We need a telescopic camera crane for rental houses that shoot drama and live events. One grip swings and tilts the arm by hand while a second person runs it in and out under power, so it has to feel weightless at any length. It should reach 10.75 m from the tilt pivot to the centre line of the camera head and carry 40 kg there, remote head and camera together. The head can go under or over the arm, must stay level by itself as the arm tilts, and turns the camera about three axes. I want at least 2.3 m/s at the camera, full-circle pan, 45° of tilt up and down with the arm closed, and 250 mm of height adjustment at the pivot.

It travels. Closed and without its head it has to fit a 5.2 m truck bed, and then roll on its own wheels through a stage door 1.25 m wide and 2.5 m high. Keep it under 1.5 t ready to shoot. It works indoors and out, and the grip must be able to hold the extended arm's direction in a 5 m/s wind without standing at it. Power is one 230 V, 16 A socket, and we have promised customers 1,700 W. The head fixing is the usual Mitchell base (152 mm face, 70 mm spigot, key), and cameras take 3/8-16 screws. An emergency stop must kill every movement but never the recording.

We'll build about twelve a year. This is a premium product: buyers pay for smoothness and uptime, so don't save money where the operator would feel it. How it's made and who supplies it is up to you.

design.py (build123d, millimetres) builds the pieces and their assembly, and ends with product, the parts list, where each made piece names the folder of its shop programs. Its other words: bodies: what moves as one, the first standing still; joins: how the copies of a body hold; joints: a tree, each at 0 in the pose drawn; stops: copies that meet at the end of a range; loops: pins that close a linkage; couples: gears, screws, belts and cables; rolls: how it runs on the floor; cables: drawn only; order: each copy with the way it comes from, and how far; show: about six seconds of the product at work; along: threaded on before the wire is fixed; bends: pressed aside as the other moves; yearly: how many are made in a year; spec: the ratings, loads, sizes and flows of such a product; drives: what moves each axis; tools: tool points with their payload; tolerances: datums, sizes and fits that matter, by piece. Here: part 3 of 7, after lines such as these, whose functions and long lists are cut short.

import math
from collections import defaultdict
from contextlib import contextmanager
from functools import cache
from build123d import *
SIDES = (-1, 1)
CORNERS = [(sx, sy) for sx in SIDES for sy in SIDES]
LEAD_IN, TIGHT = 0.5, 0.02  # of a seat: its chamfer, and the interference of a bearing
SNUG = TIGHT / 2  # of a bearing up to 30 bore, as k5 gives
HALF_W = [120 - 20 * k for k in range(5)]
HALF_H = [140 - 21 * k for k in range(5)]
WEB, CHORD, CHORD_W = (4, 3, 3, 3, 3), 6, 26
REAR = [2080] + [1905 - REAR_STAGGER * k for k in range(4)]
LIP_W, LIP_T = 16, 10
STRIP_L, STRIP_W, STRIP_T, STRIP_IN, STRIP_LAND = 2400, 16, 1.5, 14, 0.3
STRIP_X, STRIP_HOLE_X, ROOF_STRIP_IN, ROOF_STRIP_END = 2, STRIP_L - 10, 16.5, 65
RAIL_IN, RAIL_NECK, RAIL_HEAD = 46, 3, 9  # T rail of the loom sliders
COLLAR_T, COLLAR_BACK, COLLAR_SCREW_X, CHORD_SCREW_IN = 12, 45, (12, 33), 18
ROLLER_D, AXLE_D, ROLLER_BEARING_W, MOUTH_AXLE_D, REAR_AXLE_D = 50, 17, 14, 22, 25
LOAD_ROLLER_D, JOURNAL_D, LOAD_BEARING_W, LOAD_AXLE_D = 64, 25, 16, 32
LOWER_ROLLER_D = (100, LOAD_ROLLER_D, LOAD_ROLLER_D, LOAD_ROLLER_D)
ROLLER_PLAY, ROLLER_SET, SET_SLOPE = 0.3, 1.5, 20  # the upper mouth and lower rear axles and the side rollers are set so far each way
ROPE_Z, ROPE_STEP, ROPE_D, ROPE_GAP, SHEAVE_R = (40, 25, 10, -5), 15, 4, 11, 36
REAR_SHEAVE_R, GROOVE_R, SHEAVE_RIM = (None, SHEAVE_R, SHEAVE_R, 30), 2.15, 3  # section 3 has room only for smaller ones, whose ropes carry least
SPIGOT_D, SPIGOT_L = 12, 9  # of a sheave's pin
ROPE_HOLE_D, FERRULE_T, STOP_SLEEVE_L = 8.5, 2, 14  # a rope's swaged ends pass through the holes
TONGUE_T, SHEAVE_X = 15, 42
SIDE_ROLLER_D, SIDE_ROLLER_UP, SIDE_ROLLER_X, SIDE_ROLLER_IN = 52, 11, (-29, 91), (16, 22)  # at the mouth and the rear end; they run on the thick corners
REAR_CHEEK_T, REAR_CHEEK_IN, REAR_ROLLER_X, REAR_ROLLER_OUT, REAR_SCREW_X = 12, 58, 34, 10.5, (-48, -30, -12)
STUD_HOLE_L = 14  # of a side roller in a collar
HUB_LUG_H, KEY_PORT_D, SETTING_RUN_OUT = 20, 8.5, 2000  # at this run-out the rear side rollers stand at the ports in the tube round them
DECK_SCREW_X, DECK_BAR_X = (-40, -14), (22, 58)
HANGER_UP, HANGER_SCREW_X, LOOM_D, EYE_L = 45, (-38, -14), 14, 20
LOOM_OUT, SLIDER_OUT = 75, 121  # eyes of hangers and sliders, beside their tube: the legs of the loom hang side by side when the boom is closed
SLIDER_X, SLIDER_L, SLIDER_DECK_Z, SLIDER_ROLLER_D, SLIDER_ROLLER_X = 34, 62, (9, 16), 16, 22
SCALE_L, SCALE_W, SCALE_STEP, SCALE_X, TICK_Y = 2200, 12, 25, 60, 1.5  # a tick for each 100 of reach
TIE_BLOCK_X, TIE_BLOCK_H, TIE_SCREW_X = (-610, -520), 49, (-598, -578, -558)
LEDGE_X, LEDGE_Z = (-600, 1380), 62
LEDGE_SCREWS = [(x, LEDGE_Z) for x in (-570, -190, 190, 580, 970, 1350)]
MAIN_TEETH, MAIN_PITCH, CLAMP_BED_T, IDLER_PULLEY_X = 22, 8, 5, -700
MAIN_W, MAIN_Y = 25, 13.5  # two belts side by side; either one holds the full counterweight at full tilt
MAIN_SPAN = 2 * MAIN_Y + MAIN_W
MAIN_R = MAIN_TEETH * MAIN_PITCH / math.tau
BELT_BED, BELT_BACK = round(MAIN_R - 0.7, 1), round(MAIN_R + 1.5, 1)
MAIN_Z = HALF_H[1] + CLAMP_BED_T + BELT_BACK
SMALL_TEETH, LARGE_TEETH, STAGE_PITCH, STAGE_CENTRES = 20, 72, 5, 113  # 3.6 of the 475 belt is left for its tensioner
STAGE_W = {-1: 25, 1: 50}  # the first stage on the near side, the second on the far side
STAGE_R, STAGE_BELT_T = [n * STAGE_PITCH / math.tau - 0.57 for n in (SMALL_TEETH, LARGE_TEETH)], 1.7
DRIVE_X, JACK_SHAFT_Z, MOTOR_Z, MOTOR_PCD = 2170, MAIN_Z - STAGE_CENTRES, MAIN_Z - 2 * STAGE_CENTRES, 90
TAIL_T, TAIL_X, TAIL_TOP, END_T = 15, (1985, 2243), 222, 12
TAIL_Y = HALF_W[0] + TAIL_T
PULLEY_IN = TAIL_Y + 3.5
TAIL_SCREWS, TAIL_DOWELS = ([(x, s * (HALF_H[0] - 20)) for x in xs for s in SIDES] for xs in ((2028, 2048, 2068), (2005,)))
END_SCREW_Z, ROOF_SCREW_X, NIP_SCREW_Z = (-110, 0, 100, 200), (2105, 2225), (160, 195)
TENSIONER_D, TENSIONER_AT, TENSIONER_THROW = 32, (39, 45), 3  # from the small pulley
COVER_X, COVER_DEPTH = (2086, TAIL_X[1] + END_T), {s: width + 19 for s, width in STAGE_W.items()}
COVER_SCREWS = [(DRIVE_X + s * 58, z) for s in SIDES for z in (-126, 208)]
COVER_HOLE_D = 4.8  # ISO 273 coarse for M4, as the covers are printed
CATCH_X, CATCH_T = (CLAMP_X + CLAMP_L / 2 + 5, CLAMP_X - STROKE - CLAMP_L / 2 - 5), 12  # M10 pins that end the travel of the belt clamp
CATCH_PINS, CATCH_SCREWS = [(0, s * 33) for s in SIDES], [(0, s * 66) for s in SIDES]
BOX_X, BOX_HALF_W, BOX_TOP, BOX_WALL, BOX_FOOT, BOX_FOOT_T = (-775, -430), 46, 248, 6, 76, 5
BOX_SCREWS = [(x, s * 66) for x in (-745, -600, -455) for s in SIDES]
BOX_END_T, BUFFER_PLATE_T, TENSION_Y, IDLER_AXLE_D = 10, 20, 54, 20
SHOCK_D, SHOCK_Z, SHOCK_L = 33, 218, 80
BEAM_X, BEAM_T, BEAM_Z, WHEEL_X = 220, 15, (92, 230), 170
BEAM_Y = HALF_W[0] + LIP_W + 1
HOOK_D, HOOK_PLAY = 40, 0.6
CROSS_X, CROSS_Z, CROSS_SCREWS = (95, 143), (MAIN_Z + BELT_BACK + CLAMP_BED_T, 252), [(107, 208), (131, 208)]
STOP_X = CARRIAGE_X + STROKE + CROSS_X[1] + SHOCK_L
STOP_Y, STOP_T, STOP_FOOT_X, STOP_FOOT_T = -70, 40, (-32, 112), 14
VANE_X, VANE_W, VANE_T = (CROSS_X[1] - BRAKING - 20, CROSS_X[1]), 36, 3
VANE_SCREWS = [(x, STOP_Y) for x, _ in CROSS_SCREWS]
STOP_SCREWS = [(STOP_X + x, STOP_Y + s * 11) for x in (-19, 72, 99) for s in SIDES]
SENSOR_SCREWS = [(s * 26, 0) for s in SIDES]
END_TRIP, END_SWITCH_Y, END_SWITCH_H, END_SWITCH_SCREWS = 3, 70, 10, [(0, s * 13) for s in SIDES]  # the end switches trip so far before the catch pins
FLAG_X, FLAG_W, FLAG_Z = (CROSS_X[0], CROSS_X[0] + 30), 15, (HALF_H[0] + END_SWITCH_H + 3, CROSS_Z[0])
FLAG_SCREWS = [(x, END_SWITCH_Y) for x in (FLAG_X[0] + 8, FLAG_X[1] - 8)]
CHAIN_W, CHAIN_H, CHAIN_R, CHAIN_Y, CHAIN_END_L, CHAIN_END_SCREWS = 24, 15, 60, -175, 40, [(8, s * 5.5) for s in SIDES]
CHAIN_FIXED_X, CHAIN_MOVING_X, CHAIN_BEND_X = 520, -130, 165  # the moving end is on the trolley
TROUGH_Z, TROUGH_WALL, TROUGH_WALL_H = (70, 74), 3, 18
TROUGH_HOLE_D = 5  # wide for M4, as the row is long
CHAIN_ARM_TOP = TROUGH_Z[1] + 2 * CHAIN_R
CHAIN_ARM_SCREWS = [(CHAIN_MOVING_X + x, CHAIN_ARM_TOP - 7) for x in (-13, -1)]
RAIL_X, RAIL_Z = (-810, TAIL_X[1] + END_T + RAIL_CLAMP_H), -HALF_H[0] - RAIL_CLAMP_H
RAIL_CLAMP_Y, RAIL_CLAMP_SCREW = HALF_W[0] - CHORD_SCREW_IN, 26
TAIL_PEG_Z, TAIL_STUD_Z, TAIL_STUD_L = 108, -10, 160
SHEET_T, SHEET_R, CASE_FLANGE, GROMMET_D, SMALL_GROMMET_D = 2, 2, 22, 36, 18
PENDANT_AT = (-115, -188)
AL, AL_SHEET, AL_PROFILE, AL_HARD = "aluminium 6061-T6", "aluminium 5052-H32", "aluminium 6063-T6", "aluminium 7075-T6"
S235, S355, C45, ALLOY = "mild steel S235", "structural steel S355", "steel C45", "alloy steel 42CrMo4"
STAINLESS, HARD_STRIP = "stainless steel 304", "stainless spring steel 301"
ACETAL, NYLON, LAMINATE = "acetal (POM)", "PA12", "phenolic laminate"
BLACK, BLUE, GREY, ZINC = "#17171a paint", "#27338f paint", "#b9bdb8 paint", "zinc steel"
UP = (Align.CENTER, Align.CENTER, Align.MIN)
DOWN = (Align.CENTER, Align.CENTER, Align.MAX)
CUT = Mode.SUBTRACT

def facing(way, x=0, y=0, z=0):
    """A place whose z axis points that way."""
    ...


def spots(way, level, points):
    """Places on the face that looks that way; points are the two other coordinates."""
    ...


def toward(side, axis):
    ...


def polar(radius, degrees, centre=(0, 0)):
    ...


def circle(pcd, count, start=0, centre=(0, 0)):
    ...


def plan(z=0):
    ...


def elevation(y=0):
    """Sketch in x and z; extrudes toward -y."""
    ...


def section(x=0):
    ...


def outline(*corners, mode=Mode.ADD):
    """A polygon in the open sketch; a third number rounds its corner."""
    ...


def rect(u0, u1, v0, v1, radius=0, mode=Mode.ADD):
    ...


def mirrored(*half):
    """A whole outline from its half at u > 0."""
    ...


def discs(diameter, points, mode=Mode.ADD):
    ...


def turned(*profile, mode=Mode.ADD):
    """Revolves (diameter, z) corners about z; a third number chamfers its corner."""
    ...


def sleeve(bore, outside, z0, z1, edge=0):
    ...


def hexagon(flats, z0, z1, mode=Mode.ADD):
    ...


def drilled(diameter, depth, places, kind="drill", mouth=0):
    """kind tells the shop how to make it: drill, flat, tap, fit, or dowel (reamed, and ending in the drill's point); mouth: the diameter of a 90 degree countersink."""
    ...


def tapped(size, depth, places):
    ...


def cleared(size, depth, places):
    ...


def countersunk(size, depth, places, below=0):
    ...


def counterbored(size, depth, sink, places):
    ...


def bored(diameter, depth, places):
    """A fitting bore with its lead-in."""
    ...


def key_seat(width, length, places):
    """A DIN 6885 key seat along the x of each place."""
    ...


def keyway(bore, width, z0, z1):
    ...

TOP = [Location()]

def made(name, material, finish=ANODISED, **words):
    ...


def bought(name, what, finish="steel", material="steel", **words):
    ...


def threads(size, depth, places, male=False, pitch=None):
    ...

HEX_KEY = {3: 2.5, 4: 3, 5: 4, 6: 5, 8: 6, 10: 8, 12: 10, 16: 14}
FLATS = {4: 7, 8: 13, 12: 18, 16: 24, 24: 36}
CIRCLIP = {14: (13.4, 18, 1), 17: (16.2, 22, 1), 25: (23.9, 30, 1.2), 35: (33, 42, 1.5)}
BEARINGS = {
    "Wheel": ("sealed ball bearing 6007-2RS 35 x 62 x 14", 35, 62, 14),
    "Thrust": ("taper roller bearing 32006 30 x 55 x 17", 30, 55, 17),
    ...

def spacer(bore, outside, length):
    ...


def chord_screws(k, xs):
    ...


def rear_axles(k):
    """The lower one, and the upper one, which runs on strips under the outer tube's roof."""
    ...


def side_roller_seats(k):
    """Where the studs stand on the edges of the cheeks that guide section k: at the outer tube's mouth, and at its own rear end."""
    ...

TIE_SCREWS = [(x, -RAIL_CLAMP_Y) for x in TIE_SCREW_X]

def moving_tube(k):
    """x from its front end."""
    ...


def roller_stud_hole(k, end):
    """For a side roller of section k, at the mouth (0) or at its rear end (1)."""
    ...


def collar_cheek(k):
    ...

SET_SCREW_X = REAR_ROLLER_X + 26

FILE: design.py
def rear_cheek(k):
    """A set screw drives the lower axle down its sloping slot until the play is out."""
    b, level, face = HALF_H[k], ROPE_Z[k - 1], -REAR_CHEEK_T / 2
    ((x, lower), (_, upper)), (xs, zs) = rear_axles(k), side_roller_seats(k)[1]
    inside, low = b - CHORD - 2, level - (32 if k < 4 else 10)
    with BuildPart() as p:
        with BuildSketch(elevation()):
            outline((-REAR_CHEEK_IN, -inside, 4), (3, -inside, 2), (14, lower - 18, 10), (SET_SCREW_X, lower - 18, 8), (SET_SCREW_X, lower + 16, 4), (45, low, 3), (-2, low, 2),
                    (-2, level + 10, 2), (x + 20, level + 10, 3), (xs - 14, zs - HUB_LUG_H, 3), (xs + 12, zs - HUB_LUG_H, 2), (xs + 12, zs, 2), (x + 24, zs, 2), (x + 16, upper + 21, 8), (x - 16, upper + 21, 8),
                    (3, inside, 2), (-REAR_CHEEK_IN, inside, 4))
            with Locations((x, lower)):
                SlotCenterToCenter(2 * ROLLER_SET / math.sin(math.radians(SET_SLOPE)), 20.2, rotation=SET_SLOPE, mode=CUT)
        extrude(amount=REAR_CHEEK_T / 2, both=True)
        bored(28, REAR_CHEEK_T, spots("-Y", face, [(x, upper)]))
        tapped(6, REAR_CHEEK_T, spots("-Y", face, chord_screws(k, REAR_SCREW_X)))
        cleared(5, REAR_CHEEK_T, spots("-Y", face, [(u, level) for u in DECK_SCREW_X]))
        tapped(6, 16, [facing("+X", SET_SCREW_X, 0, lower)])
        if k == 1:
            tapped(8, HUB_LUG_H, roller_stud_hole(k, 1))
        else:
            drilled(8.2, HUB_LUG_H, roller_stud_hole(k, 1))
    return p.part


def rear_sheave_y(k):
    return HALF_W[k - 1] - ROPE_GAP - REAR_SHEAVE_R[k]


def anchor_ys(k):
    """Where the extend and the retract rope end on the deck of section k."""
    return HALF_W[k - 1] - ROPE_GAP, rear_sheave_y(k - 1) - REAR_SHEAVE_R[k - 1]


def pin_seat(x, y):
    """Reamed, and countersunk on both faces: a sheave's pin stands in either, drawn down by a screw from the other."""
    head = 2.24 * 8
    drilled(SPIGOT_D, TONGUE_T, [Pos(x, y, TONGUE_T / 2)], "fit", head)
    drilled(SPIGOT_D - 1, 1, [facing("-Z", x, y, -TONGUE_T / 2)], mouth=head)


def rear_deck(k):
    (x0, x1), ear, ear_w, tip = DECK_BAR_X, HALF_W[k] - CHORD - REAR_CHEEK_T, 7, HALF_W[k] + (15.5 if k > 1 else 0)
    half = [(x1, tip, 3), (x0, tip, 3), (x0, ear), (-52, ear, 2), (-52, ear - ear_w, 2), (x0, ear - ear_w)]
    with BuildPart() as p:
        with BuildSketch():
            outline(*half, *[(c[0], -c[1], *c[2:]) for c in half[::-1]])
        extrude(amount=TONGUE_T / 2, both=True)
        for s in SIDES:
            tapped(5, ear_w, spots(toward(s, "Y"), s * ear, [(x, 0) for x in DECK_SCREW_X]))
            if k < 4:
                pin_seat(SHEAVE_X, s * rear_sheave_y(k))
            if k > 1:
                drilled(ROPE_HOLE_D, x1 - x0, spots("+X", x1, [(s * y, 0) for y in anchor_ys(k)]))
    return p.part


def symmetric_shaft(*half):
    """Turns a shaft from its corners at z > 0, listed from the middle outward."""
    turned(*[(c[0], -c[1], *c[2:]) for c in half[::-1]], *half)


def groove(shaft, z):
    """Corners of a circlip groove that starts at z."""
    bottom, _, thick = CIRCLIP[shaft]
    return (shaft, z), (bottom, z), (bottom, z + thick + 0.1), (shaft, z + thick + 0.1)


def roller_y(k):
    return HALF_W[k + 1] - STRIP_IN


def mouth_axle(k):
    a, seat = HALF_W[k], roller_y(k) - ROLLER_BEARING_W / 2
    end = a + COLLAR_T - 0.3
    with BuildPart() as p:
        symmetric_shaft((MOUTH_AXLE_D, seat, LEAD_IN), (AXLE_D, seat), *groove(AXLE_D, seat + ROLLER_BEARING_W), (AXLE_D, a, LEAD_IN), (13.97, a), (13.97, end, LEAD_IN), (0, end))
        tapped(8, 18, [facing(toward(s, "Z"), 0, 0, s * end) for s in SIDES])
    return p.part


def load_axle(k):
    """Below the mouth: no groove weakens it; its end screws clamp cheek, sleeve and bearing against the shoulder."""
    seat, end, d = roller_y(k) - LOAD_BEARING_W / 2, HALF_W[k] + COLLAR_T - 0.3, JOURNAL_D - SNUG
    with BuildPart() as p:
        symmetric_shaft((LOAD_AXLE_D, seat, LEAD_IN), (d, seat), (d, end, LEAD_IN), (0, end))
        tapped(10, 21, [facing(toward(s, "Z"), 0, 0, s * end) for s in SIDES])
    return p.part


def rear_axle(k, bar=REAR_AXLE_D, neck=20, journal=AXLE_D, width=ROLLER_BEARING_W):
    shoulder, clip = HALF_W[k] - CHORD - REAR_CHEEK_T, HALF_W[k] + REAR_ROLLER_OUT
    end = clip + CIRCLIP[journal][2] + 1.2
    with BuildPart() as p:
        symmetric_shaft((bar, shoulder, LEAD_IN), (neck - 0.03, shoulder), (neck - 0.03, clip - width, 0.3), (journal, clip - width), *groove(journal, clip), (journal, end, 0.3), (0, end))
    return p.part


def top_axle(k):
    return rear_axle(k, LOAD_AXLE_D, 28, JOURNAL_D, LOAD_BEARING_W)


@made("Section one", AL, BLACK)
def make_section_one():
    return moving_tube(1)


@made("Section two", AL, BLACK)
def make_section_two():
    return moving_tube(2)


@made("Section three", AL, BLACK)
def make_section_three():
    return moving_tube(3)


@made("Section four", AL, BLACK)
def make_section_four():
    return moving_tube(4)


@made("Collar cheek A", AL_HARD, threads=threads(8, STUD_HOLE_L, roller_stud_hole(1, 0)))
def make_collar_cheek_a():
    return collar_cheek(0)


@made("Collar cheek B", AL_HARD, threads=threads(8, STUD_HOLE_L, roller_stud_hole(2, 0)))
def make_collar_cheek_b():
    return collar_cheek(1)


@made("Collar cheek C", AL_HARD, threads=threads(8, STUD_HOLE_L, roller_stud_hole(3, 0)))
def make_collar_cheek_c():
    return collar_cheek(2)


@made("Collar cheek D", AL_HARD, threads=threads(8, STUD_HOLE_L, roller_stud_hole(4, 0)))
def make_collar_cheek_d():
    return collar_cheek(3)


@made("Mouth axle A", ALLOY, "blackened steel")
def make_mouth_axle_a():
    return mouth_axle(0)


@made("Mouth axle B", ALLOY, "blackened steel")
def make_mouth_axle_b():
    return mouth_axle(1)


@made("Mouth axle C", ALLOY, "blackened steel")
def make_mouth_axle_c():
    return mouth_axle(2)


@made("Mouth axle D", ALLOY, "blackened steel")
def make_mouth_axle_d():
    return mouth_axle(3)


@made("Load axle A", ALLOY, "blackened steel")
def make_load_axle_a():
    return load_axle(0)


@made("Load axle B", ALLOY, "blackened steel")
def make_load_axle_b():
    return load_axle(1)


@made("Load axle C", ALLOY, "blackened steel")
def make_load_axle_c():
    return load_axle(2)


@made("Load axle D", ALLOY, "blackened steel")
def make_load_axle_d():
    return load_axle(3)


@made("Axle sleeve", C45, "blackened steel")
def make_axle_sleeve():
    return spacer(JOURNAL_D, 31, HALF_W[0] - roller_y(0) - LOAD_BEARING_W / 2)


@made("Rear cheek one", AL_HARD, threads=threads(8, HUB_LUG_H, roller_stud_hole(1, 1)))
def make_rear_cheek_one():
    return rear_cheek(1)


@made("Rear cheek two", AL_HARD)
def make_rear_cheek_two():
    return rear_cheek(2)


@made("Rear cheek three", AL_HARD)
def make_rear_cheek_three():
    return rear_cheek(3)


@made("Rear cheek four", AL_HARD)
def make_rear_cheek_four():
    return rear_cheek(4)


@made("Rear deck one", AL_HARD)
def make_rear_deck_one():
    return rear_deck(1)


@made("Rear deck two", AL_HARD)
def make_rear_deck_two():
    return rear_deck(2)


@made("Rear deck three", AL_HARD)
def make_rear_deck_three():
    return rear_deck(3)


@made("Rear deck four", AL_HARD)
def make_rear_deck_four():
    return rear_deck(4)


@made("Rear axle one", AL_HARD, "aluminium")
def make_rear_axle_one():
    return rear_axle(1)


@made("Rear axle two", AL_HARD, "aluminium")
def make_rear_axle_two():
    return rear_axle(2)


@made("Rear axle three", AL_HARD, "aluminium")
def make_rear_axle_three():
    return rear_axle(3)


@made("Rear axle four", AL_HARD, "aluminium")
def make_rear_axle_four():
    return rear_axle(4)


@made("Top axle one", AL_HARD, "aluminium")
def make_top_axle_one():
    return top_axle(1)


@made("Top axle two", AL_HARD, "aluminium")
def make_top_axle_two():
    return top_axle(2)


@made("Top axle three", AL_HARD, "aluminium")
def make_top_axle_three():
    return top_axle(3)


@made("Top axle four", AL_HARD, "aluminium")
def make_top_axle_four():
    return top_axle(4)


def roller(diameter, seat, width):
    """Its bearing stands on z = 0."""
    low, high = width - 16, width + 2
    with BuildPart() as p:
        turned((seat, low, LEAD_IN), (diameter, low, 1), (diameter, high, 1), (round(seat) - 5, high), (round(seat) - 5, width), (seat, width))
    return p.part


@made("Small roller", LAMINATE, "black plastic")
def make_small_roller():
    return roller(ROLLER_D, 35.04, ROLLER_BEARING_W)


@made("Middle roller", ALLOY, "blackened steel")
def make_middle_roller():
    return roller(LOAD_ROLLER_D, 47 - TIGHT, LOAD_BEARING_W)


@made("Large roller", ALLOY, "blackened steel")
def make_large_roller():
    return roller(LOWER_ROLLER_D[0], 47 - TIGHT, LOAD_BEARING_W)


def track_roller(diameter, z, hub=16):
    bore, neck = hub + 0.1, hub - 3.9
    with BuildPart() as p:
        turned((bore, z), (diameter, z, 1), (diameter, z + 12, 1), (bore, z + 12), (bore, z + 9.95), (neck, z + 9.95), (neck, z + 2.05), (bore, z + 2.05))
    return p.part


SIDE_ROLLER = "eccentric track roller 52 x 12 with polyamide tyre, 1.5 throw, on an M8 stud or on a tapped hub with hexagon socket"
SIDE_STUD, ROLLER_HUB_D = Pos(-ROLLER_SET, 0, SIDE_ROLLER_UP - 6), 20


@bought("Roller stud", SIDE_ROLLER, threads=threads(8, 16, [SIDE_STUD], male=True))
def make_roller_stud():
    d, z = ROLLER_HUB_D, SIDE_STUD.position.Z
    with BuildPart() as p:
        turned((0, z), (d, z), (d, z + 2), (d - 4, z + 2), (d - 4, z + 10), (d, z + 10), (d, z + 12), (0, z + 12))
        hexagon(FLATS[8], z + 12, z + 16)
        with Locations(SIDE_STUD):
            Cylinder(4, 16, align=DOWN)
    return p.part


@bought("Side roller", SIDE_ROLLER, "black plastic", grams=55)
def make_side_roller():
    return track_roller(SIDE_ROLLER_D, SIDE_STUD.position.Z, ROLLER_HUB_D)


HUB_THREAD = [facing("-Z", -ROLLER_SET)]


@bought("Roller hub", SIDE_ROLLER, threads=threads(8, 13, HUB_THREAD))
def make_roller_hub():
    d, z = ROLLER_HUB_D, SIDE_STUD.position.Z
    with BuildPart() as p:
        turned((0, 0), (d, 0), (d, z + 2), (d - 4, z + 2), (d - 4, z + 10), (d, z + 10), (d, z + 16), (0, z + 16))
        tapped(8, 13, HUB_THREAD)
        with BuildSketch(plan(z + 16)):
            with Locations((-ROLLER_SET, 0)):
                RegularPolygon(HEX_KEY[8] / 2, 6, major_radius=False)
        extrude(amount=-6, mode=CUT)
    return p.part


HOOK_ROLLER = "stud track roller 40 x 12 with polyamide tyre, M8"


@bought("Hook stud", HOOK_ROLLER, threads=threads(8, 14, TOP, male=True))
def make_hook_stud():
    with BuildPart() as p:
        turned((0, -14), (8, -14), (8, 0), (16, 0), (16, 3), (12, 3), (12, 11), (16, 11), (16, 13), (0, 13))
        hexagon(5, 8, 13, CUT)
    return p.part


@bought("Hook roller", HOOK_ROLLER, "black plastic", grams=40)
def make_hook_roller():
    return track_roller(HOOK_D, 1)


@made("Running strip", HARD_STRIP, "steel")
def make_running_strip():
    """Slides into its dovetail, dry; one screw keeps it from creeping."""
    with BuildPart() as p:
        with BuildSketch(section()):
            outline(*mirrored((STRIP_W / 2, 0), (STRIP_W / 2, STRIP_LAND), (STRIP_W / 2 + STRIP_LAND - STRIP_T, STRIP_T)))
        extrude(amount=STRIP_L)
        cleared(4, STRIP_T, [Pos(STRIP_HOLE_X, 0, STRIP_T)])
    return p.part


SHEAVE_OUT = SHEAVE_R - ROPE_GAP
EXTEND_OUT = SHEAVE_OUT + SHEAVE_R - (HALF_W[0] - HALF_W[1])
RETRACT_LUG, GUIDE_LUG, EXTEND_LUG, BRACKET_ARM_T = (-40, -4), (-56, -20), (48, 58), 12
_, SHEAVE_BORE, SHEAVE_SEAT, SHEAVE_W = BEARINGS["Sheave"]
PIN_COLLAR_D, PIN_COLLAR_T, KEEPER_T = 31, 1.5, 2.5
PIN_TOP = PIN_COLLAR_T + SHEAVE_W + 3


@made("Sheave bracket", AL_HARD)
def make_sheave_bracket():
    """y outward from the tube's side. The adjuster has a nut on each side of the rear lug; they tension the extend rope and, through the section, the retract rope."""
    arm, out, relief, nut = COLLAR_T + BRACKET_ARM_T, EXTEND_OUT + 9, EXTEND_OUT - 8.5, EXTEND_LUG[0] - 6
    with BuildPart() as p:
        with BuildSketch():
            outline((RETRACT_LUG[0], -18, 2), (RETRACT_LUG[1], -18, 2), (RETRACT_LUG[1], COLLAR_T), (EXTEND_LUG[1], COLLAR_T, 2), (EXTEND_LUG[1], out, 2), (EXTEND_LUG[0], out, 2),
                    (EXTEND_LUG[0], relief, 1), (nut, relief, 1), (nut, arm, 1), (GUIDE_LUG[1], arm, 1), (GUIDE_LUG[1], out, 2), (GUIDE_LUG[0], out, 2), (GUIDE_LUG[0], 8, 2),
                    (RETRACT_LUG[0], -1))
        extrude(amount=TONGUE_T / 2, both=True)
        pin_seat(-SHEAVE_X, SHEAVE_OUT)
        for (x0, x1), y in ((RETRACT_LUG, -ROPE_GAP), (GUIDE_LUG, EXTEND_OUT)):
            drilled(ROPE_HOLE_D, x1 - x0, [facing("-X", x0, y)])
        drilled(ROPE_HOLE_D, EXTEND_LUG[1] - EXTEND_LUG[0] + 1, [facing("+X", EXTEND_LUG[1], EXTEND_OUT)])
        countersunk(6, BRACKET_ARM_T, spots("+Y", arm, [(x, 0) for x in COLLAR_SCREW_X]))
    return p.part


def groove_centre(radius):
    """Of the round bottom of a sheave's groove, as radius and z."""
    return radius - ROPE_D / 2 + GROOVE_R, SHEAVE_W / 2


def sheave(radius):
    """Its bearing stands on z = 0."""
    rim, seat, lip, top = 2 * (radius + SHEAVE_RIM), SHEAVE_SEAT - TIGHT, SHEAVE_SEAT - 5, SHEAVE_W - 0.5
    with BuildPart() as p:
        turned((lip, -1), (rim, -1, 0.3), (rim, top, 0.3), (seat, top, LEAD_IN), (seat, 0), (lip, 0))
        with BuildSketch(Plane.XZ):
            with Locations(Vector(groove_centre(radius)) + (SHEAVE_RIM, 0)):
                SlotCenterToCenter(2 * SHEAVE_RIM, 2 * GROOVE_R)
        revolve(axis=Axis.Z, mode=CUT)
    return p.part


@made("Sheave", ALLOY, "blackened steel")
def make_sheave():
    return sheave(SHEAVE_R)


@made("Small sheave", ALLOY, "blackened steel")
def make_small_sheave():
    return sheave(REAR_SHEAVE_R[3])


@made("Sheave pin", ALLOY, "blackened steel")
def make_sheave_pin():
    """Its collar is clamped on the plate, steel on aluminium, and carries the rope's moment."""
    spigot, d = SPIGOT_D - 0.03, SHEAVE_BORE
    with BuildPart() as p:
        turned((0, -SPIGOT_L), (spigot, -SPIGOT_L, 0.3), (spigot, 0), (PIN_COLLAR_D, 0), (PIN_COLLAR_D, PIN_COLLAR_T), (d, PIN_COLLAR_T), *groove(d, PIN_COLLAR_T + SHEAVE_W),
               (d, PIN_TOP, 0.3), (0, PIN_TOP))
        tapped(8, PIN_TOP + SPIGOT_L, [Pos(0, 0, PIN_TOP)])
    return p.part


@made("Rope keeper", NYLON, "#9c1f24 plastic")
def make_rope_keeper():
    """Its slot sets it to either sheave."""
    rim, slot = SHEAVE_R + SHEAVE_RIM + 0.6, SHEAVE_R - REAR_SHEAVE_R[3]
    with BuildPart() as p:
        with BuildSketch():
            outline((-10, -10, 8), (rim + 3, -10, 2), (rim + 3, 10, 2), (-10, 10, 8))
            with Locations((slot / 2, 0)):
                SlotCenterToCenter(slot, 8.5, mode=CUT)
        extrude(amount=KEEPER_T)
        with BuildSketch():
            rect(rim, rim + 3, -8, 8)
        extrude(amount=PIN_COLLAR_T - PIN_TOP)
    return p.part


ADJUSTER_X, ADJUSTER_THREAD, ADJUSTER_L = EXTEND_LUG[1] + 6, 70, 110  # 50 of take-up


@bought("Rope adjuster", "swage stud M8 x 70 for 4 mm wire rope", threads=threads(8, ADJUSTER_THREAD, [facing("-Z")], male=True))
def make_rope_adjuster():
    with BuildPart() as p:
        turned((0, 0), (8, 0, 0.5), (8, ADJUSTER_THREAD), (7.2, ADJUSTER_THREAD), (7.2, ADJUSTER_L), (ROPE_D, ADJUSTER_L), (ROPE_D, ADJUSTER_THREAD + 2), (0, ADJUSTER_THREAD + 2))
    return p.part


@bought("Rope stop", "swaged stop sleeve for 4 mm wire rope")
def make_rope_stop():
    with BuildPart() as p:
        sleeve(ROPE_D, 8, 0, STOP_SLEEVE_L)
    return p.part


@bought("Rope ferrule", "slotted step ferrule for an 8.5 hole and 4 mm wire rope")
def make_rope_ferrule():
    """Slipped over the rope behind its stop sleeve, once that is through the hole, and pressed in: it stays when the rope slackens."""
    bore, shank = ROPE_D + 0.2, ROPE_HOLE_D + 0.09  # its slot lets it spring, like a spring pin
    with BuildPart() as p:
        turned((bore, -8), (shank, -8, LEAD_IN), (shank, 0), (11, 0), (11, FERRULE_T), (bore, FERRULE_T))
        with BuildSketch(plan(-8)):
            rect(-ROPE_D / 2, ROPE_D / 2, 0, 6)
        extrude(amount=8 + FERRULE_T, mode=CUT)
    return p.part


HANGER_EYE, SLIDER_EYE, PINCH_DROP, PINCH_HALF = (COLLAR_T - LOOM_OUT, -6), (-SLIDER_OUT, -35), 14, 8
HANGER_EYE_X = sum(HANGER_SCREW_X) / 2


def pinch_eye(y, z):
    """A slit eye with two ears in the open sketch; a screw across them clamps the loom."""
    rect(y - PINCH_HALF, y + PINCH_HALF, z - PINCH_DROP - 6, z, 2)
    discs(LOOM_D + 0.4, [(y, z)], CUT)
    rect(y - 1, y + 1, z - PINCH_DROP - 6, z, mode=CUT)


def pinch_screw(x, y, z):
    return facing("-Y", x, y - PINCH_HALF, z - PINCH_DROP)

@made("Loom hanger", NYLON, "#9c1f24 plastic")
def make_loom_hanger():
    """y outward from the cheek is negative."""
    y, z = HANGER_EYE
    with BuildPart() as p:
        with BuildSketch(section(HANGER_EYE_X)):
            outline((0, z - 9), (0, 20), (y + 6, 20, 10), (y - 13, -2, 8), (y - 13, z - 9, 3))
            pinch_eye(y, z)
            rect(y + 16, -16, -9, 2, 4, CUT)
        extrude(amount=EYE_L / 2, both=True)
        with BuildSketch(elevation()):
            rect(HANGER_EYE_X - 22, HANGER_EYE_X + 22, z - 9, 20, 4)
        extrude(amount=12)
        counterbored(5, 80, 68, spots("-Y", -80, [(x, 11) for x in HANGER_SCREW_X]))
        cleared(4, 2 * PINCH_HALF, [pinch_screw(HANGER_EYE_X, y, z)])
    return p.part


SLIDER_ROLLER, SLIDER_GROOVE_D = "grooved guide roller 16 x 7 with ball bearing, on an M4 stud", 12
SUPPORT_Y = STRIP_IN - 4.5
SLIDER_STUDS = [*spots("-Z", SLIDER_DECK_Z[0], [(sx * SLIDER_ROLLER_X, RAIL_IN + sy * (RAIL_HEAD + SLIDER_GROOVE_D + 0.2) / 2) for sx, sy in CORNERS]),
                facing("+Y", 0, SUPPORT_Y, STRIP_T + SLIDER_ROLLER_D / 2)]
SLIDER_WALL = SLIDER_DECK_Z[1] - SLIDER_DECK_Z[0]


@made("Loom slider", NYLON, "#9c1f24 plastic")
def make_loom_slider():
    """From the upper near corner of its tube. Four rollers grip the T rail and a fifth runs on the strip; the collar behind pushes it home by its heel."""
    (y, z), (low, high), under, top, lug, cheek = SLIDER_EYE, SLIDER_DECK_Z, 19, 29, SUPPORT_Y - SLIDER_WALL, HALF_W[1] - HALF_W[0]
    with BuildPart() as p:
        with BuildSketch(plan(low)):
            rect(-SLIDER_L / 2, SLIDER_L / 2, RAIL_IN - 20, RAIL_IN + 20, 6)
        extrude(amount=SLIDER_WALL)
        with BuildSketch(section()):
            outline((RAIL_IN + 8, low), (RAIL_IN + 8, high), (RAIL_IN - 12, top, 12), (y + 14, top, 24), (y - 13, -10, 20), (y - 13, z - 9, 3), (y + 13, z - 9, 3), (y + 13, -8, 10),
                    (y + 30, under, 14), (lug, under, 2), (lug, 3, 2), (SUPPORT_Y, 3, 2), (SUPPORT_Y, under), (22, under, 2), (RAIL_IN - 20, low))
            pinch_eye(y, z)
        extrude(amount=EYE_L / 2, both=True)
        with BuildSketch(plan(under)):
            outline((0, cheek - 24), (SLIDER_X, cheek - COLLAR_T, 2), (SLIDER_X, cheek, 2), (0, cheek + 12))
        extrude(amount=top - under)
        drilled(4.2, SLIDER_WALL, SLIDER_STUDS)
        with BuildSketch(elevation(SUPPORT_Y)):  # the fifth stud goes up a slot, and its load keeps it there
            rect(-2.1, 2.1, 0, SLIDER_STUDS[-1].position.Z)
        extrude(amount=SLIDER_WALL, dir=(0, -1, 0), mode=CUT)
        cleared(4, 2 * PINCH_HALF, [pinch_screw(0, y, z)])
    return p.part


@bought("Slider stud", SLIDER_ROLLER, threads=threads(4, 14, TOP, male=True))
def make_slider_stud():
    with BuildPart() as p:
        turned((0, -14), (4, -14), (4, 0), (7, 0), (7, 3), (5, 3), (5, 6), (7, 6), (7, 8), (0, 8))
        hexagon(2.5, 6, 8, CUT)
    return p.part


@bought("Slider roller", SLIDER_ROLLER)
def make_slider_roller():
    d, root = SLIDER_ROLLER_D, SLIDER_GROOVE_D
    with BuildPart() as p:
        turned((7.1, 1), (d, 1, 0.3), (d, 2.85), (root, 2.85), (root, 6.15), (d, 6.15), (d, 8, 0.3), (7.1, 8), (7.1, 5.95), (5.1, 5.95), (5.1, 3.05), (7.1, 3.05))
    return p.part


TICKS = [(x, SCALE_W - 3 if x % (10 * SCALE_STEP) == 0 else 4) for x in range(SCALE_STEP, SCALE_L, SCALE_STEP)]


@made("Reach scale", AL_SHEET)
def make_reach_scale():
    with BuildPart() as p:
        Box(SCALE_L, SCALE_W, 1, align=Align.MIN)
        with BuildSketch(plan(1)):
            for x, length in TICKS:
                rect(x - 0.1, x + 0.1, TICK_Y, TICK_Y + length)
        extrude(amount=-0.3, mode=CUT)
    return p.part


@made("Tie block", AL)
def make_tie_block():
    top = -HALF_H[0]
    with BuildPart() as p:
        with BuildSketch(elevation(-RAIL_CLAMP_Y)):
            outline((TIE_BLOCK_X[0], top), (TIE_BLOCK_X[1], top), (TIE_BLOCK_X[1], top - TIE_BLOCK_H, 4), (TIE_BLOCK_X[0], top - TIE_BLOCK_H, 4))
        extrude(amount=11, both=True)
        cleared(6, TIE_BLOCK_H, spots("+Z", top, TIE_SCREWS))
        tapped(12, 23, TIE_EYE)
    return p.part


TIE_EYE = [facing("+X", TIE_BLOCK_X[1], -RAIL_CLAMP_Y, -HALF_H[0] - 32) * Rot(0, 0, 90)]


def trough_section():
    (z0, z1), wall, top, side = TROUGH_Z, TROUGH_WALL, TROUGH_Z[1] + TROUGH_WALL_H, -HALF_W[0]
    with BuildSketch(section(LEDGE_X[0])) as face:
        outer = CHAIN_Y - CHAIN_W / 2 - 2
        outline((side, LEDGE_Z - 10), (side, z1), (outer - wall, z1), (outer - wall, z0, 1), (side - 4, z0, 2), (side - 4, LEDGE_Z - 10, 1))
        for y in (outer - wall, outer + CHAIN_W + 4):
            outline((y, z1), (y + wall, z1), (y + wall, top, 1), (y, top, 1))
    return face.sketch


@made("Chain trough", AL_PROFILE)
def make_chain_trough():
    """The lower run of the energy chain lies between its walls, outside the trolley's wheels."""
    with BuildPart() as p:
        extrude(trough_section(), LEDGE_X[1] - LEDGE_X[0], dir=(1, 0, 0))
        drilled(TROUGH_HOLE_D, 4, spots("-Y", -HALF_W[0] - 4, LEDGE_SCREWS))
        tapped(4, TROUGH_Z[1] - TROUGH_Z[0], spots("+Z", TROUGH_Z[1], [(CHAIN_FIXED_X + x, CHAIN_Y + y) for x, y in CHAIN_END_SCREWS]))
    return p.part


@bought("Chain end", "energy chain 24 x 15, bend radius 60, 1.3 m long, with two end brackets and strain relief", "black plastic", "plastic")
def make_chain_end():
    with BuildPart() as p:
        Box(CHAIN_END_L, CHAIN_W, CHAIN_H, align=UP)
        with BuildSketch(section()):
            rect(2 - CHAIN_W / 2, CHAIN_W / 2 - 2, 3, CHAIN_H)
        extrude(amount=CHAIN_END_L / 2, both=True, mode=CUT)
        cleared(4, 3, spots("+Z", 3, CHAIN_END_SCREWS))
    return p.part


CHAIN_ARM_Y = (CHAIN_Y - CHAIN_W / 2, -BEAM_Y - BEAM_T)


@made("Chain arm", AL)
def make_chain_arm():
    with BuildPart() as p:
        with BuildSketch(plan(CHAIN_ARM_TOP)):
            rect(CHAIN_MOVING_X - CHAIN_END_L / 2, CHAIN_MOVING_X + CHAIN_END_L / 2, *CHAIN_ARM_Y, 1)
        extrude(amount=-15)
        counterbored(5, CHAIN_ARM_Y[1] - CHAIN_ARM_Y[0], 6, spots("-Y", CHAIN_ARM_Y[0], CHAIN_ARM_SCREWS))
        tapped(4, 15, spots("+Z", CHAIN_ARM_TOP, [(CHAIN_MOVING_X + x, CHAIN_Y + y) for x, y in CHAIN_END_SCREWS]))
    return p.part


# ---------------------------------------------------------------- Telescope drive
def pulley_teeth(count, pitch, width):
    """An HTD pulley's rim about z = 0."""
    radius = count * pitch / math.tau - {5: 0.57, 8: 0.7}[pitch]
    with BuildSketch() as rim:
        Circle(radius)
        discs(0.64 * pitch, circle(2 * radius - 0.22 * pitch, count), CUT)
    extrude(rim.sketch, width / 2, both=True)
    return radius


def flanges(radius, width):
    for s in SIDES:
        sleeve(0, 2 * radius + 7, *sorted((s * width / 2, s * (width / 2 + 1.5))))


PULLEY_END = {s: width / 2 + 2 for s, width in STAGE_W.items()}
PULLEY_Y = {s: PULLEY_IN + end for s, end in PULLEY_END.items()}
SHAFT_D, COUNTER_D, SHAFT_END = 30, 25, {s: PULLEY_IN + 2 * end - 0.5 for s, end in PULLEY_END.items()}
SHAFT_SEAT = (HALF_W[0] + 12 - BEARINGS["Shaft"][3], HALF_W[0] + 12)
STAGE_KEY_L = {-1: 20, 1: 40}
MAIN_SET_SCREW = facing("+X", 24, 0, 37)


def small_pulley(s):
    with BuildPart() as p:
        flanges(pulley_teeth(SMALL_TEETH, STAGE_PITCH, STAGE_W[s] + 1), STAGE_W[s] + 1)
        Hole(8)
        keyway(16, 5, -PULLEY_END[s], PULLEY_END[s])
    return p.part


def large_pulley(s):
    end, hub = PULLEY_END[s], SHAFT_SEAT[1] - PULLEY_Y[s]
    with BuildPart() as p:
        pulley_teeth(LARGE_TEETH, STAGE_PITCH, 2 * end)
        turned((40, 0), (96, 0), (96, end), (40, end), mode=CUT)
        sleeve(0, 26.5, hub, -end)
        Hole(10)
        keyway(20, 6, hub, end)
    return p.part


@bought("Small pulley", "timing pulley HTD 20-5M-25, bore 16 with keyway", "aluminium", "aluminium")
def make_small_pulley():
    return small_pulley(-1)


@bought("Large pulley", "timing pulley HTD 72-5M-25, bore 20 with keyway", "aluminium", "aluminium")
def make_large_pulley():
    return large_pulley(-1)


@bought("Wide small pulley", "steel timing pulley HTD 20-5M-50, bore 16 with keyway")
def make_wide_small_pulley():
    return small_pulley(1)


@bought("Wide large pulley", "timing pulley HTD 72-5M-50, bore 20 with keyway", "aluminium", "aluminium")
def make_wide_large_pulley():
    return large_pulley(1)


def main_rim():
    """A track for each belt, with a flange between the two."""
    radius = pulley_teeth(MAIN_TEETH, MAIN_PITCH, MAIN_SPAN + 1)
    flanges(radius, MAIN_SPAN + 1)
    sleeve(0, 2 * radius + 7, -0.5, 0.5)


@bought("Drive pulley", "double timing pulley HTD 22-8M-25, bore 30 with keyway", threads=threads(6, 6, [MAIN_SET_SCREW]))
def make_drive_pulley():
    with BuildPart() as p:
        main_rim()
        sleeve(0, 48, 0, 46)
        Hole(SHAFT_D / 2)
        keyway(SHAFT_D, 8, -MAIN_SPAN, 46)
        tapped(6, 10, [MAIN_SET_SCREW])
    return p.part


IDLER = "double toothed idler HTD 22-8M-25 on two double-row ball bearings, bore 20"


@bought("Idler pulley", IDLER, "aluminium", "aluminium")
def make_idler_pulley():
    with BuildPart() as p:
        main_rim()
        Hole(13.55)
    return p.part


@bought("Idler sleeve", IDLER)
def make_idler_sleeve():
    half, bore, collar = BOX_HALF_W - BOX_WALL - 0.2, IDLER_AXLE_D + 0.05, MAIN_SPAN / 2 + 2.1
    with BuildPart() as p:
        turned((bore, -half), (30, -half), (30, -collar), (27, -collar), (27, collar), (30, collar), (30, half), (bore, half))
    return p.part


def belt_loop(wheels, thick, width):
    """The belt's back round (centre, radius) wheels, anticlockwise; a negative radius presses on its back."""
    spans = [(Vector(b) - Vector(a), r - q) for (a, r), (b, q) in zip(wheels, wheels[1:] + wheels[:1])]
    leaves = [math.degrees(math.atan2(span.Y, span.X) - math.acos(step / span.length)) for span, step in spans]
    with BuildPart() as p:
        with BuildSketch():
            for grow, mode in ((thick, Mode.ADD), (0, CUT)):
                arcs = []
                for (centre, r), on, off in zip(wheels, leaves[-1:] + leaves, leaves):
                    wrap = (off - on) % 360 - 360 * (r < 0)
                    arcs.append(Edge.make_three_point_arc(*[polar(r + grow, on + share * wrap, centre) for share in (0, 0.5, 1)]))
                add(Face(Wire(arcs + [Edge.make_line(a @ 1, b @ 0) for a, b in zip(arcs, arcs[1:] + arcs[:1])])), mode=mode)
        extrude(amount=width / 2, both=True, dir=(0, 0, 1))
    return p.part


@bought("Main belt", "open-ended polyurethane timing belt HTD 8M-25 with heavy steel cords, 5.8 kN working pull, 5916 long", "black rubber", "rubber", grams=960)
def make_main_belt():
    return belt_loop([((0, 0), BELT_BED), ((DRIVE_X - IDLER_PULLEY_X, 0), BELT_BED)], BELT_BACK - BELT_BED, MAIN_W)


def stage_belt(s):
    return belt_loop([((0, 0), STAGE_R[0]), (TENSIONER_AT, -TENSIONER_D / 2 - STAGE_BELT_T), ((0, STAGE_CENTRES), STAGE_R[1])], STAGE_BELT_T, STAGE_W[s])


@bought("Stage belt", "high-torque timing belt 475-5M-25", "black rubber", "rubber")
def make_stage_belt():
    return stage_belt(-1)


@bought("Wide stage belt", "high-torque timing belt 475-5M-50", "black rubber", "rubber")
def make_wide_stage_belt():
    return stage_belt(1)


SMALL_PULLEY_Z = {-1: MOTOR_Z, 1: JACK_SHAFT_Z}


def tensioner_at(s, up=0):
    """It dents the rear run of the stage belt on that side; its throw takes up 3.5 of belt."""
    return DRIVE_X + TENSIONER_AT[0], SMALL_PULLEY_Z[s] + TENSIONER_AT[1] + up


TENSIONER_SCREW = Pos(0, TENSIONER_THROW, 0)
for s, names in ((-1, ("Tensioner stud", "Tensioner roller")), (1, ("Wide tensioner stud", "Wide tensioner roller"))):
    what = f"belt tensioner {TENSIONER_D} x {STAGE_W[s] + 3} on ball bearings, with eccentric hub of {TENSIONER_THROW} throw and M10 clamp screw"
    bought(names[0], what, threads=threads(10, 14, [TENSIONER_SCREW], male=True))
    bought(names[1], what)


@cache
def make_tensioner_stud(s):
    top = STAGE_W[s] + 7.1
    with BuildPart() as p:
        turned((0, 0), (24, 0), (24, 3.9), (20, 3.9), (20, top), (24, top), (24, top + 1), (0, top + 1))
        hexagon(19, top + 1, top + 5)
        with Locations(TENSIONER_SCREW):
            Cylinder(5, 14, align=DOWN)
    return p.part


@cache
def make_tensioner_roller(s):
    with BuildPart() as p:
        sleeve(20.1, TENSIONER_D, 4, STAGE_W[s] + 7)
    return p.part


def shaft_key(radius, z):
    return facing("+X", radius, 0, z) * Rot(0, 0, 90)


MAIN_KEY, MAIN_KEY_L = shaft_key(SHAFT_D / 2, 12), 63


@made("Output shaft", ALLOY, "steel")
def make_output_shaft():
    (a, b), seat = SHAFT_SEAT, 20 + SNUG
    with BuildPart() as p:
        turned((0, -SHAFT_END[-1]), (20, -SHAFT_END[-1], 1), (20, -b - 1), (seat, -b), (seat, -a), (SHAFT_D, -a, LEAD_IN), (SHAFT_D, a, LEAD_IN), (seat, a), (seat, b),
               (20, b + 1), (20, SHAFT_END[1], 1), (0, SHAFT_END[1]))
        key_seat(8, MAIN_KEY_L, [MAIN_KEY])
        key_seat(6, STAGE_KEY_L[1], [shaft_key(10, PULLEY_Y[1])])
        tapped(8, 18, [Pos(0, 0, SHAFT_END[1])])
    return p.part


@made("Countershaft", ALLOY, "steel")
def make_countershaft():
    (a, b), seat = SHAFT_SEAT, 20 + SNUG
    with BuildPart() as p:
        turned((0, -SHAFT_END[-1]), (20, -SHAFT_END[-1], 1), (20, -b - 1), (seat, -b), (seat, -a), (COUNTER_D, -a, LEAD_IN), (COUNTER_D, a, LEAD_IN), (seat, a),
               (seat, PULLEY_IN, LEAD_IN), (16, PULLEY_IN), (16, SHAFT_END[1], 1), (0, SHAFT_END[1]))
        key_seat(6, STAGE_KEY_L[-1], [shaft_key(10, -PULLEY_Y[-1])])
        key_seat(5, STAGE_KEY_L[1], [shaft_key(8, PULLEY_Y[1])])
        tapped(8, 18, [facing("-Z", 0, 0, -SHAFT_END[-1])])
        tapped(6, 16, [Pos(0, 0, SHAFT_END[1])])
    return p.part


SERVO = "AC servo motor 230 V 1 kW, 3.2 N m, 3000 rpm, frame 80, with 24 V spring brake and encoder"
MOTOR_SCREWS = circle(MOTOR_PCD, 4, 45)
MOTOR_L, MOTOR_SHAFT_L = 180, SHAFT_END[-1] - HALF_W[0]


@bought("Servo case", SERVO, BLACK, "aluminium", grams=3600, threads=threads(6, 12, spots("+Z", 0, MOTOR_SCREWS)))
def make_servo_case():
    with BuildPart() as p:
        with BuildSketch():
            RectangleRounded(80, 80, 6)
        extrude(amount=-MOTOR_L)
        sleeve(0, 69.95, 0, 3)
        with Locations((-55, 0, -65), (-55, 0, -165)):
            Box(30, 26, 30)  # plugs
        drilled(20.1, 120, [Pos(0, 0, 3)])
        tapped(6, 12, spots("+Z", 0, MOTOR_SCREWS))
    return p.part


@bought("Servo rotor", SERVO, threads=threads(6, 16, [Pos(0, 0, MOTOR_SHAFT_L)]))
def make_servo_rotor():
    step = PULLEY_IN - HALF_W[0]
    with BuildPart() as p:
        turned((0, -116.9), (20, -116.9), (20, step), (16, step), (16, MOTOR_SHAFT_L, 1), (0, MOTOR_SHAFT_L))
        key_seat(5, STAGE_KEY_L[-1], [shaft_key(8, PULLEY_Y[-1] - HALF_W[0])])
        tapped(6, 16, [Pos(0, 0, MOTOR_SHAFT_L)])
    return p.part


SHAFT_ENCODER = "multiturn absolute hollow-shaft encoder, bore 20, 5 V 0.1 A, SSI"
SHAFT_ENCODER_SCREWS = circle(70, 2)


@bought("Extension encoder", SHAFT_ENCODER, "black plastic", "aluminium", grams=160)
def make_extension_encoder():
    with BuildPart() as p:
        sleeve(0, 58, 0, 24)
        with BuildSketch():
            SlotOverall(82, 14)
        extrude(amount=2)
        Hole(15.05)
        cleared(4, 2, spots("+Z", 2, SHAFT_ENCODER_SCREWS))
    return p.part


HUB_SET_SCREW = facing("+X", 15, 0, 28)


@bought("Encoder hub", SHAFT_ENCODER, threads=threads(4, 5, [HUB_SET_SCREW]))
def make_encoder_hub():
    with BuildPart() as p:
        sleeve(20, 30, 1, 32)
        tapped(4, 6, [HUB_SET_SCREW])
    return p.part


def tail_plate(s):
    """s: the side of the boom; the near plate carries motor and encoder."""
    inner, outer, b = s * HALF_W[0], s * TAIL_Y, HALF_H[0]
    out, into, tongue = toward(s, "Y"), toward(-s, "Y"), b - LIP_T - 1
    with BuildPart() as p:
        with BuildSketch(elevation((inner + outer) / 2)):
            outline((TAIL_X[0], -b, 8), (TAIL_X[1], -b), (TAIL_X[1], TAIL_TOP), (COVER_X[0], TAIL_TOP, 4), (COVER_X[0], tongue, 4), (TAIL_X[0], tongue, 8),
                    (TAIL_X[0], 100, 4), (REAR[0] - 15, 100, 15), (REAR[0] - 15, -100, 15), (TAIL_X[0], -100, 4))
            discs(66, [(DRIVE_X, MOTOR_Z)], CUT)
            discs(14, [(DRIVE_X - 55, 105)], CUT)  # encoder lead
        extrude(amount=TAIL_T / 2, both=True)
        shafts = spots(into, inner, [(DRIVE_X, MAIN_Z), (DRIVE_X, JACK_SHAFT_Z)])
        bored(52 - TIGHT, SHAFT_SEAT[1] - HALF_W[0], shafts)
        drilled(44, TAIL_T, shafts)
        cleared(8, TAIL_T, spots(out, outer, TAIL_SCREWS))
        bored(8, TAIL_T, spots(out, outer, TAIL_DOWELS))
        tapped(10, TAIL_T, spots(out, outer, [tensioner_at(s, TENSIONER_THROW)]))
        tapped(4, 10, spots("-X", COVER_X[0], [((inner + outer) / 2, z) for z in NIP_SCREW_Z]))
        tapped(4, TAIL_T, spots(out, outer, COVER_SCREWS))
        tapped(8, 20, spots("+X", TAIL_X[1], [((inner + outer) / 2, z) for z in END_SCREW_Z]))
        for way, z in (("+Z", TAIL_TOP), ("-Z", -b)):
            tapped(4, 10, spots(way, z, [(x, (inner + outer) / 2) for x in ROOF_SCREW_X]))
        if s < 0:
            bored(70, TAIL_T, [facing(into, DRIVE_X, inner, MOTOR_Z)])
            countersunk(6, TAIL_T, spots(out, outer, [(DRIVE_X + x, MOTOR_Z + z) for x, z in MOTOR_SCREWS]))
            tapped(4, TAIL_T, spots(out, outer, [(DRIVE_X + x, MAIN_Z + z) for x, z in SHAFT_ENCODER_SCREWS]))
    return p.part


@made("Motor plate", AL)
def make_motor_plate():
    return tail_plate(-1)


@made("Tail plate", AL)
def make_tail_plate():
    return tail_plate(1)


END_SCREWS = [(s * (TAIL_Y - TAIL_T / 2), z) for s in SIDES for z in END_SCREW_Z]
REAR_CLAMP_SCREWS = [(sy * 60, RAIL_Z + sz * RAIL_CLAMP_SCREW) for sy, sz in CORNERS]
PENDANT_SCREWS = [(PENDANT_AT[0] + s * 14, PENDANT_AT[1]) for s in SIDES]


@made("End plate", AL)
def make_end_plate():
    x = TAIL_X[1] + END_T
    with BuildPart() as p:
        with BuildSketch(section(TAIL_X[1])):
            rect(-TAIL_Y - 6, TAIL_Y + 6, RAIL_Z - 40, TAIL_TOP, 4)
        extrude(amount=END_T)
        countersunk(8, END_T, spots("+X", x, END_SCREWS))
        tapped(6, END_T, spots("+X", x, REAR_CLAMP_SCREWS))
        cleared(5, END_T, spots("+X", x, PENDANT_SCREWS))
        tapped(16, END_T, [facing("+X", x, 0, TAIL_STUD_Z)])
        cleared(12, END_T, [facing("+X", x, 0, TAIL_PEG_Z)])
    return p.part


ROOF_SCREWS = [(x, s * (TAIL_Y - TAIL_T / 2)) for x in ROOF_SCREW_X for s in SIDES]
TAIL_GROMMET_X = 2112


def tail_sheet(cable_way):
    with BuildPart() as p:
        with BuildSketch():
            rect(COVER_X[0], TAIL_X[1] - 0.5, -TAIL_Y, TAIL_Y, 2)
            if cable_way:
                discs(GROMMET_D, [(TAIL_GROMMET_X, 0)], CUT)
            with Locations(*[(2190, y) for y in range(-84, 85, 14)]):
                SlotOverall(60, 5, mode=CUT)  # vents
        extrude(amount=SHEET_T)
        cleared(4, SHEET_T, spots("+Z", SHEET_T, ROOF_SCREWS))
    return p.part


@made("Tail roof", AL_SHEET)
def make_tail_roof():
    return tail_sheet(cable_way=False)


@made("Tail floor", AL_SHEET)
def make_tail_floor():
    return tail_sheet(cable_way=True)


NIP_SCREWS = [(s * (TAIL_Y - TAIL_T / 2), z) for s in SIDES for z in NIP_SCREW_Z]


@made("Nip guard", AL_SHEET)
def make_nip_guard():
    """Closes the tail where the belt runs onto its pulley; the leads pass beneath it."""
    with BuildPart() as p:
        with BuildSketch(section(COVER_X[0])):
            rect(-TAIL_Y, TAIL_Y, HALF_H[0] + 8, TAIL_TOP, 2)
            with Locations((0, MAIN_Z + MAIN_R - 1)):
                RectangleRounded(MAIN_SPAN + 6, 11, 2, mode=CUT)
        extrude(amount=-SHEET_T)
        cleared(4, SHEET_T, spots("+X", COVER_X[0], NIP_SCREWS))
    return p.part


def belt_cover(depth):
    """About the drive's centre line; open toward +y."""
    half, screws = TAIL_X[1] - DRIVE_X - 0.5, [(x - DRIVE_X, z) for x, z in COVER_SCREWS]
    with BuildPart() as p:
        with BuildSketch(elevation()):
            rect(-half, half, -HALF_H[0], TAIL_TOP, 12)
        extrude(amount=depth)
        fillet(p.faces().sort_by(Axis.Y)[0].edges(), 4)
        with BuildSketch(elevation()):
            rect(3 - half, half - 3, 3 - HALF_H[0], TAIL_TOP - 3, 9)
            discs(15, screws, CUT)
        extrude(amount=depth - 3, mode=CUT)
        drilled(COVER_HOLE_D, depth, spots("-Y", -depth, screws))
        drilled(8, depth - 10, spots("-Y", -depth, screws), "flat")
        drilled(30, 3, [facing("-Y", 0, -depth, MAIN_Z)])
    return p.part


@made("Belt cover", NYLON, "#1c1c20 plastic")
def make_belt_cover():
    return belt_cover(COVER_DEPTH[-1])


@made("Deep belt cover", NYLON, "#1c1c20 plastic")
def make_deep_belt_cover():
    return belt_cover(COVER_DEPTH[1])


@bought("Cover plug", "nickel-plated snap-in plug for a 30 hole", "chrome", "brass")
def make_cover_plug():
    with BuildPart() as p:
        turned((28, -5), (29.6, -5), (31, -3), (29.8, -3), (29.8, 0), (36, 0), (32, 2), (0, 2), (0, 1), (28, 1))
    return p.part


def box_section():
    w, t, z = BOX_HALF_W, BOX_WALL, HALF_H[0]
    with BuildSketch(section(BOX_X[0])) as face:
        outline(*mirrored((BOX_FOOT, z, 0.5), (BOX_FOOT, z + BOX_FOOT_T, 1), (w, z + BOX_FOOT_T, 0.5), (w, BOX_TOP, 4)))
        outline(*mirrored((w - t, z - 1), (w - t, BOX_TOP - t - 8), (w - t - 8, BOX_TOP - t)), mode=CUT)
    return face.sketch


BOX_END_SCREWS = [(s * (BOX_HALF_W - 6), BOX_TOP - 7) for s in SIDES]


@made("Idler box", AL_PROFILE)
def make_idler_box():
    with BuildPart() as p:
        extrude(box_section(), BOX_X[1] - BOX_X[0], dir=(1, 0, 0))
        for s in SIDES:
            with BuildSketch(elevation(s * BOX_FOOT)):
                with Locations((IDLER_PULLEY_X, MAIN_Z)):
                    SlotCenterToCenter(16, IDLER_AXLE_D + 0.2)
                with Locations((-510, 205)):
                    SlotOverall(120, 16)
            extrude(amount=s * (BOX_FOOT - BOX_HALF_W + BOX_WALL), mode=CUT)
        cleared(6, BOX_FOOT_T, spots("+Z", HALF_H[0] + BOX_FOOT_T, BOX_SCREWS))
        tapped(5, 23, spots("-X", BOX_X[0], BOX_END_SCREWS) + spots("+X", BOX_X[1], BOX_END_SCREWS))
    return p.part


@made("Tension plate", AL)
def make_tension_plate():
    w = TENSION_Y + 12
    with BuildPart() as p:
        with BuildSketch(section(BOX_X[0])):
            outline(*mirrored((w, HALF_H[0] + 0.5, 2), (w, MAIN_Z + 14, 6), (BOX_HALF_W + 2, MAIN_Z + 40, 20), (BOX_HALF_W + 2, BOX_TOP + 2, 4)))
        extrude(amount=-BOX_END_T)
        cleared(5, BOX_END_T, spots("+X", BOX_X[0], BOX_END_SCREWS))
        cleared(8, BOX_END_T, spots("+X", BOX_X[0], [(s * TENSION_Y, MAIN_Z) for s in SIDES]))
    return p.part


BUFFER_HOLE, STOP_HOLE = [facing("+X", BOX_X[1] + BUFFER_PLATE_T, 0, SHOCK_Z)], [facing("-X", STOP_X, STOP_Y, SHOCK_Z)]


@made("Buffer plate", AL, threads=threads(SHOCK_D, BUFFER_PLATE_T, BUFFER_HOLE))
def make_buffer_plate():
    with BuildPart() as p:
        with BuildSketch(section(BOX_X[1])):
            rect(-BOX_HALF_W - 2, BOX_HALF_W + 2, MAIN_Z + BELT_BACK + 6, BOX_TOP + 2, 4)
        extrude(amount=BUFFER_PLATE_T)
        cleared(5, BUFFER_PLATE_T, spots("-X", BOX_X[1], BOX_END_SCREWS))
        tapped(SHOCK_D, BUFFER_PLATE_T, BUFFER_HOLE)
    return p.part


@made("Idler axle", ALLOY, "steel")
def make_idler_axle():
    with BuildPart() as p:
        sleeve(0, IDLER_AXLE_D, -TENSION_Y - 10, TENSION_Y + 10, LEAD_IN)
        tapped(8, IDLER_AXLE_D, spots("-X", -IDLER_AXLE_D / 2, [(0, s * TENSION_Y) for s in SIDES]))
    return p.part


@bought("Shock absorber", "hydraulic shock absorber M33 x 1.5, 50 stroke, 500 J, with lock ring", BLACK, grams=650, threads=threads(SHOCK_D, 60, TOP, male=True))
def make_shock_absorber():
    d = SHOCK_D
    with BuildPart() as p:
        turned((0, -60), (d, -60, 1), (d, 0), (40, 0), (40, 7), (d, 7), (d, SHOCK_L - 20), (10, SHOCK_L - 20), (10, SHOCK_L - 14), (25, SHOCK_L - 14), (25, SHOCK_L, 2), (0, SHOCK_L))
    return p.part


@made("Stop block", AL, threads=threads(SHOCK_D, STOP_T, STOP_HOLE))
def make_stop_block():
    (x0, x1), z, foot, top = STOP_FOOT_X, HALF_H[0], HALF_H[0] + STOP_FOOT_T, SHOCK_Z + 24
    with BuildPart() as p:
        with BuildSketch(elevation(STOP_Y).shift_origin((STOP_X, STOP_Y, 0))):
            outline((x0, z), (x1, z), (x1, foot, 2), (STOP_T + 22, foot, 8), (STOP_T, foot + 34, 8), (STOP_T, top, 3), (0, top, 3), (0, foot, 7), (x0, foot, 2))
        extrude(amount=22, both=True)
        cleared(8, STOP_FOOT_T, spots("+Z", foot, STOP_SCREWS))
        tapped(SHOCK_D, STOP_T, STOP_HOLE)
    return p.part

@made("Catch plate", AL)
def make_catch_plate():
    with BuildPart() as p:
        with BuildSketch():
            RectangleRounded(34, 156, 6)
        extrude(amount=CATCH_T)
        tapped(10, CATCH_T, spots("+Z", CATCH_T, CATCH_PINS))
        cleared(6, CATCH_T, spots("+Z", CATCH_T, CATCH_SCREWS))
    return p.part


@bought("Limit sensor", "inductive proximity switch 40 x 40, 20 range on all metals, 24 V 0.02 A, normally closed", "black plastic", "plastic", grams=110)
def make_limit_sensor():
    with BuildPart() as p:
        Box(40, 40, 38, align=UP)
        Box(64, 20, 4, align=UP)
        cleared(5, 4, spots("+Z", 4, SENSOR_SCREWS))
    return p.part


@made("Limit vane", S235, ZINC)
def make_limit_vane():
    with BuildPart() as p:
        with BuildSketch(plan(CROSS_Z[0])):
            rect(*VANE_X, STOP_Y - VANE_W / 2, STOP_Y + VANE_W / 2, 4)
        extrude(amount=-VANE_T)
        cleared(5, VANE_T, spots("+Z", CROSS_Z[0], VANE_SCREWS))
    return p.part


@bought("End switch", "flat inductive proximity switch 25 x 40 x 10, 5 range, 24 V 0.02 A, normally closed", "black plastic", "plastic", grams=30)
def make_end_switch():
    with BuildPart() as p:
        Box(25, 40, END_SWITCH_H, align=UP)
        cleared(4, END_SWITCH_H, spots("+Z", END_SWITCH_H, END_SWITCH_SCREWS))
    return p.part


@made("End flag", S235, ZINC)
def make_end_flag():
    with BuildPart() as p:
        with BuildSketch(elevation(END_SWITCH_Y)):
            rect(*FLAG_X, *FLAG_Z, 1)
        extrude(amount=FLAG_W / 2, both=True)
        counterbored(5, FLAG_Z[1] - FLAG_Z[0], 6, spots("-Z", FLAG_Z[0], FLAG_SCREWS))
    return p.part
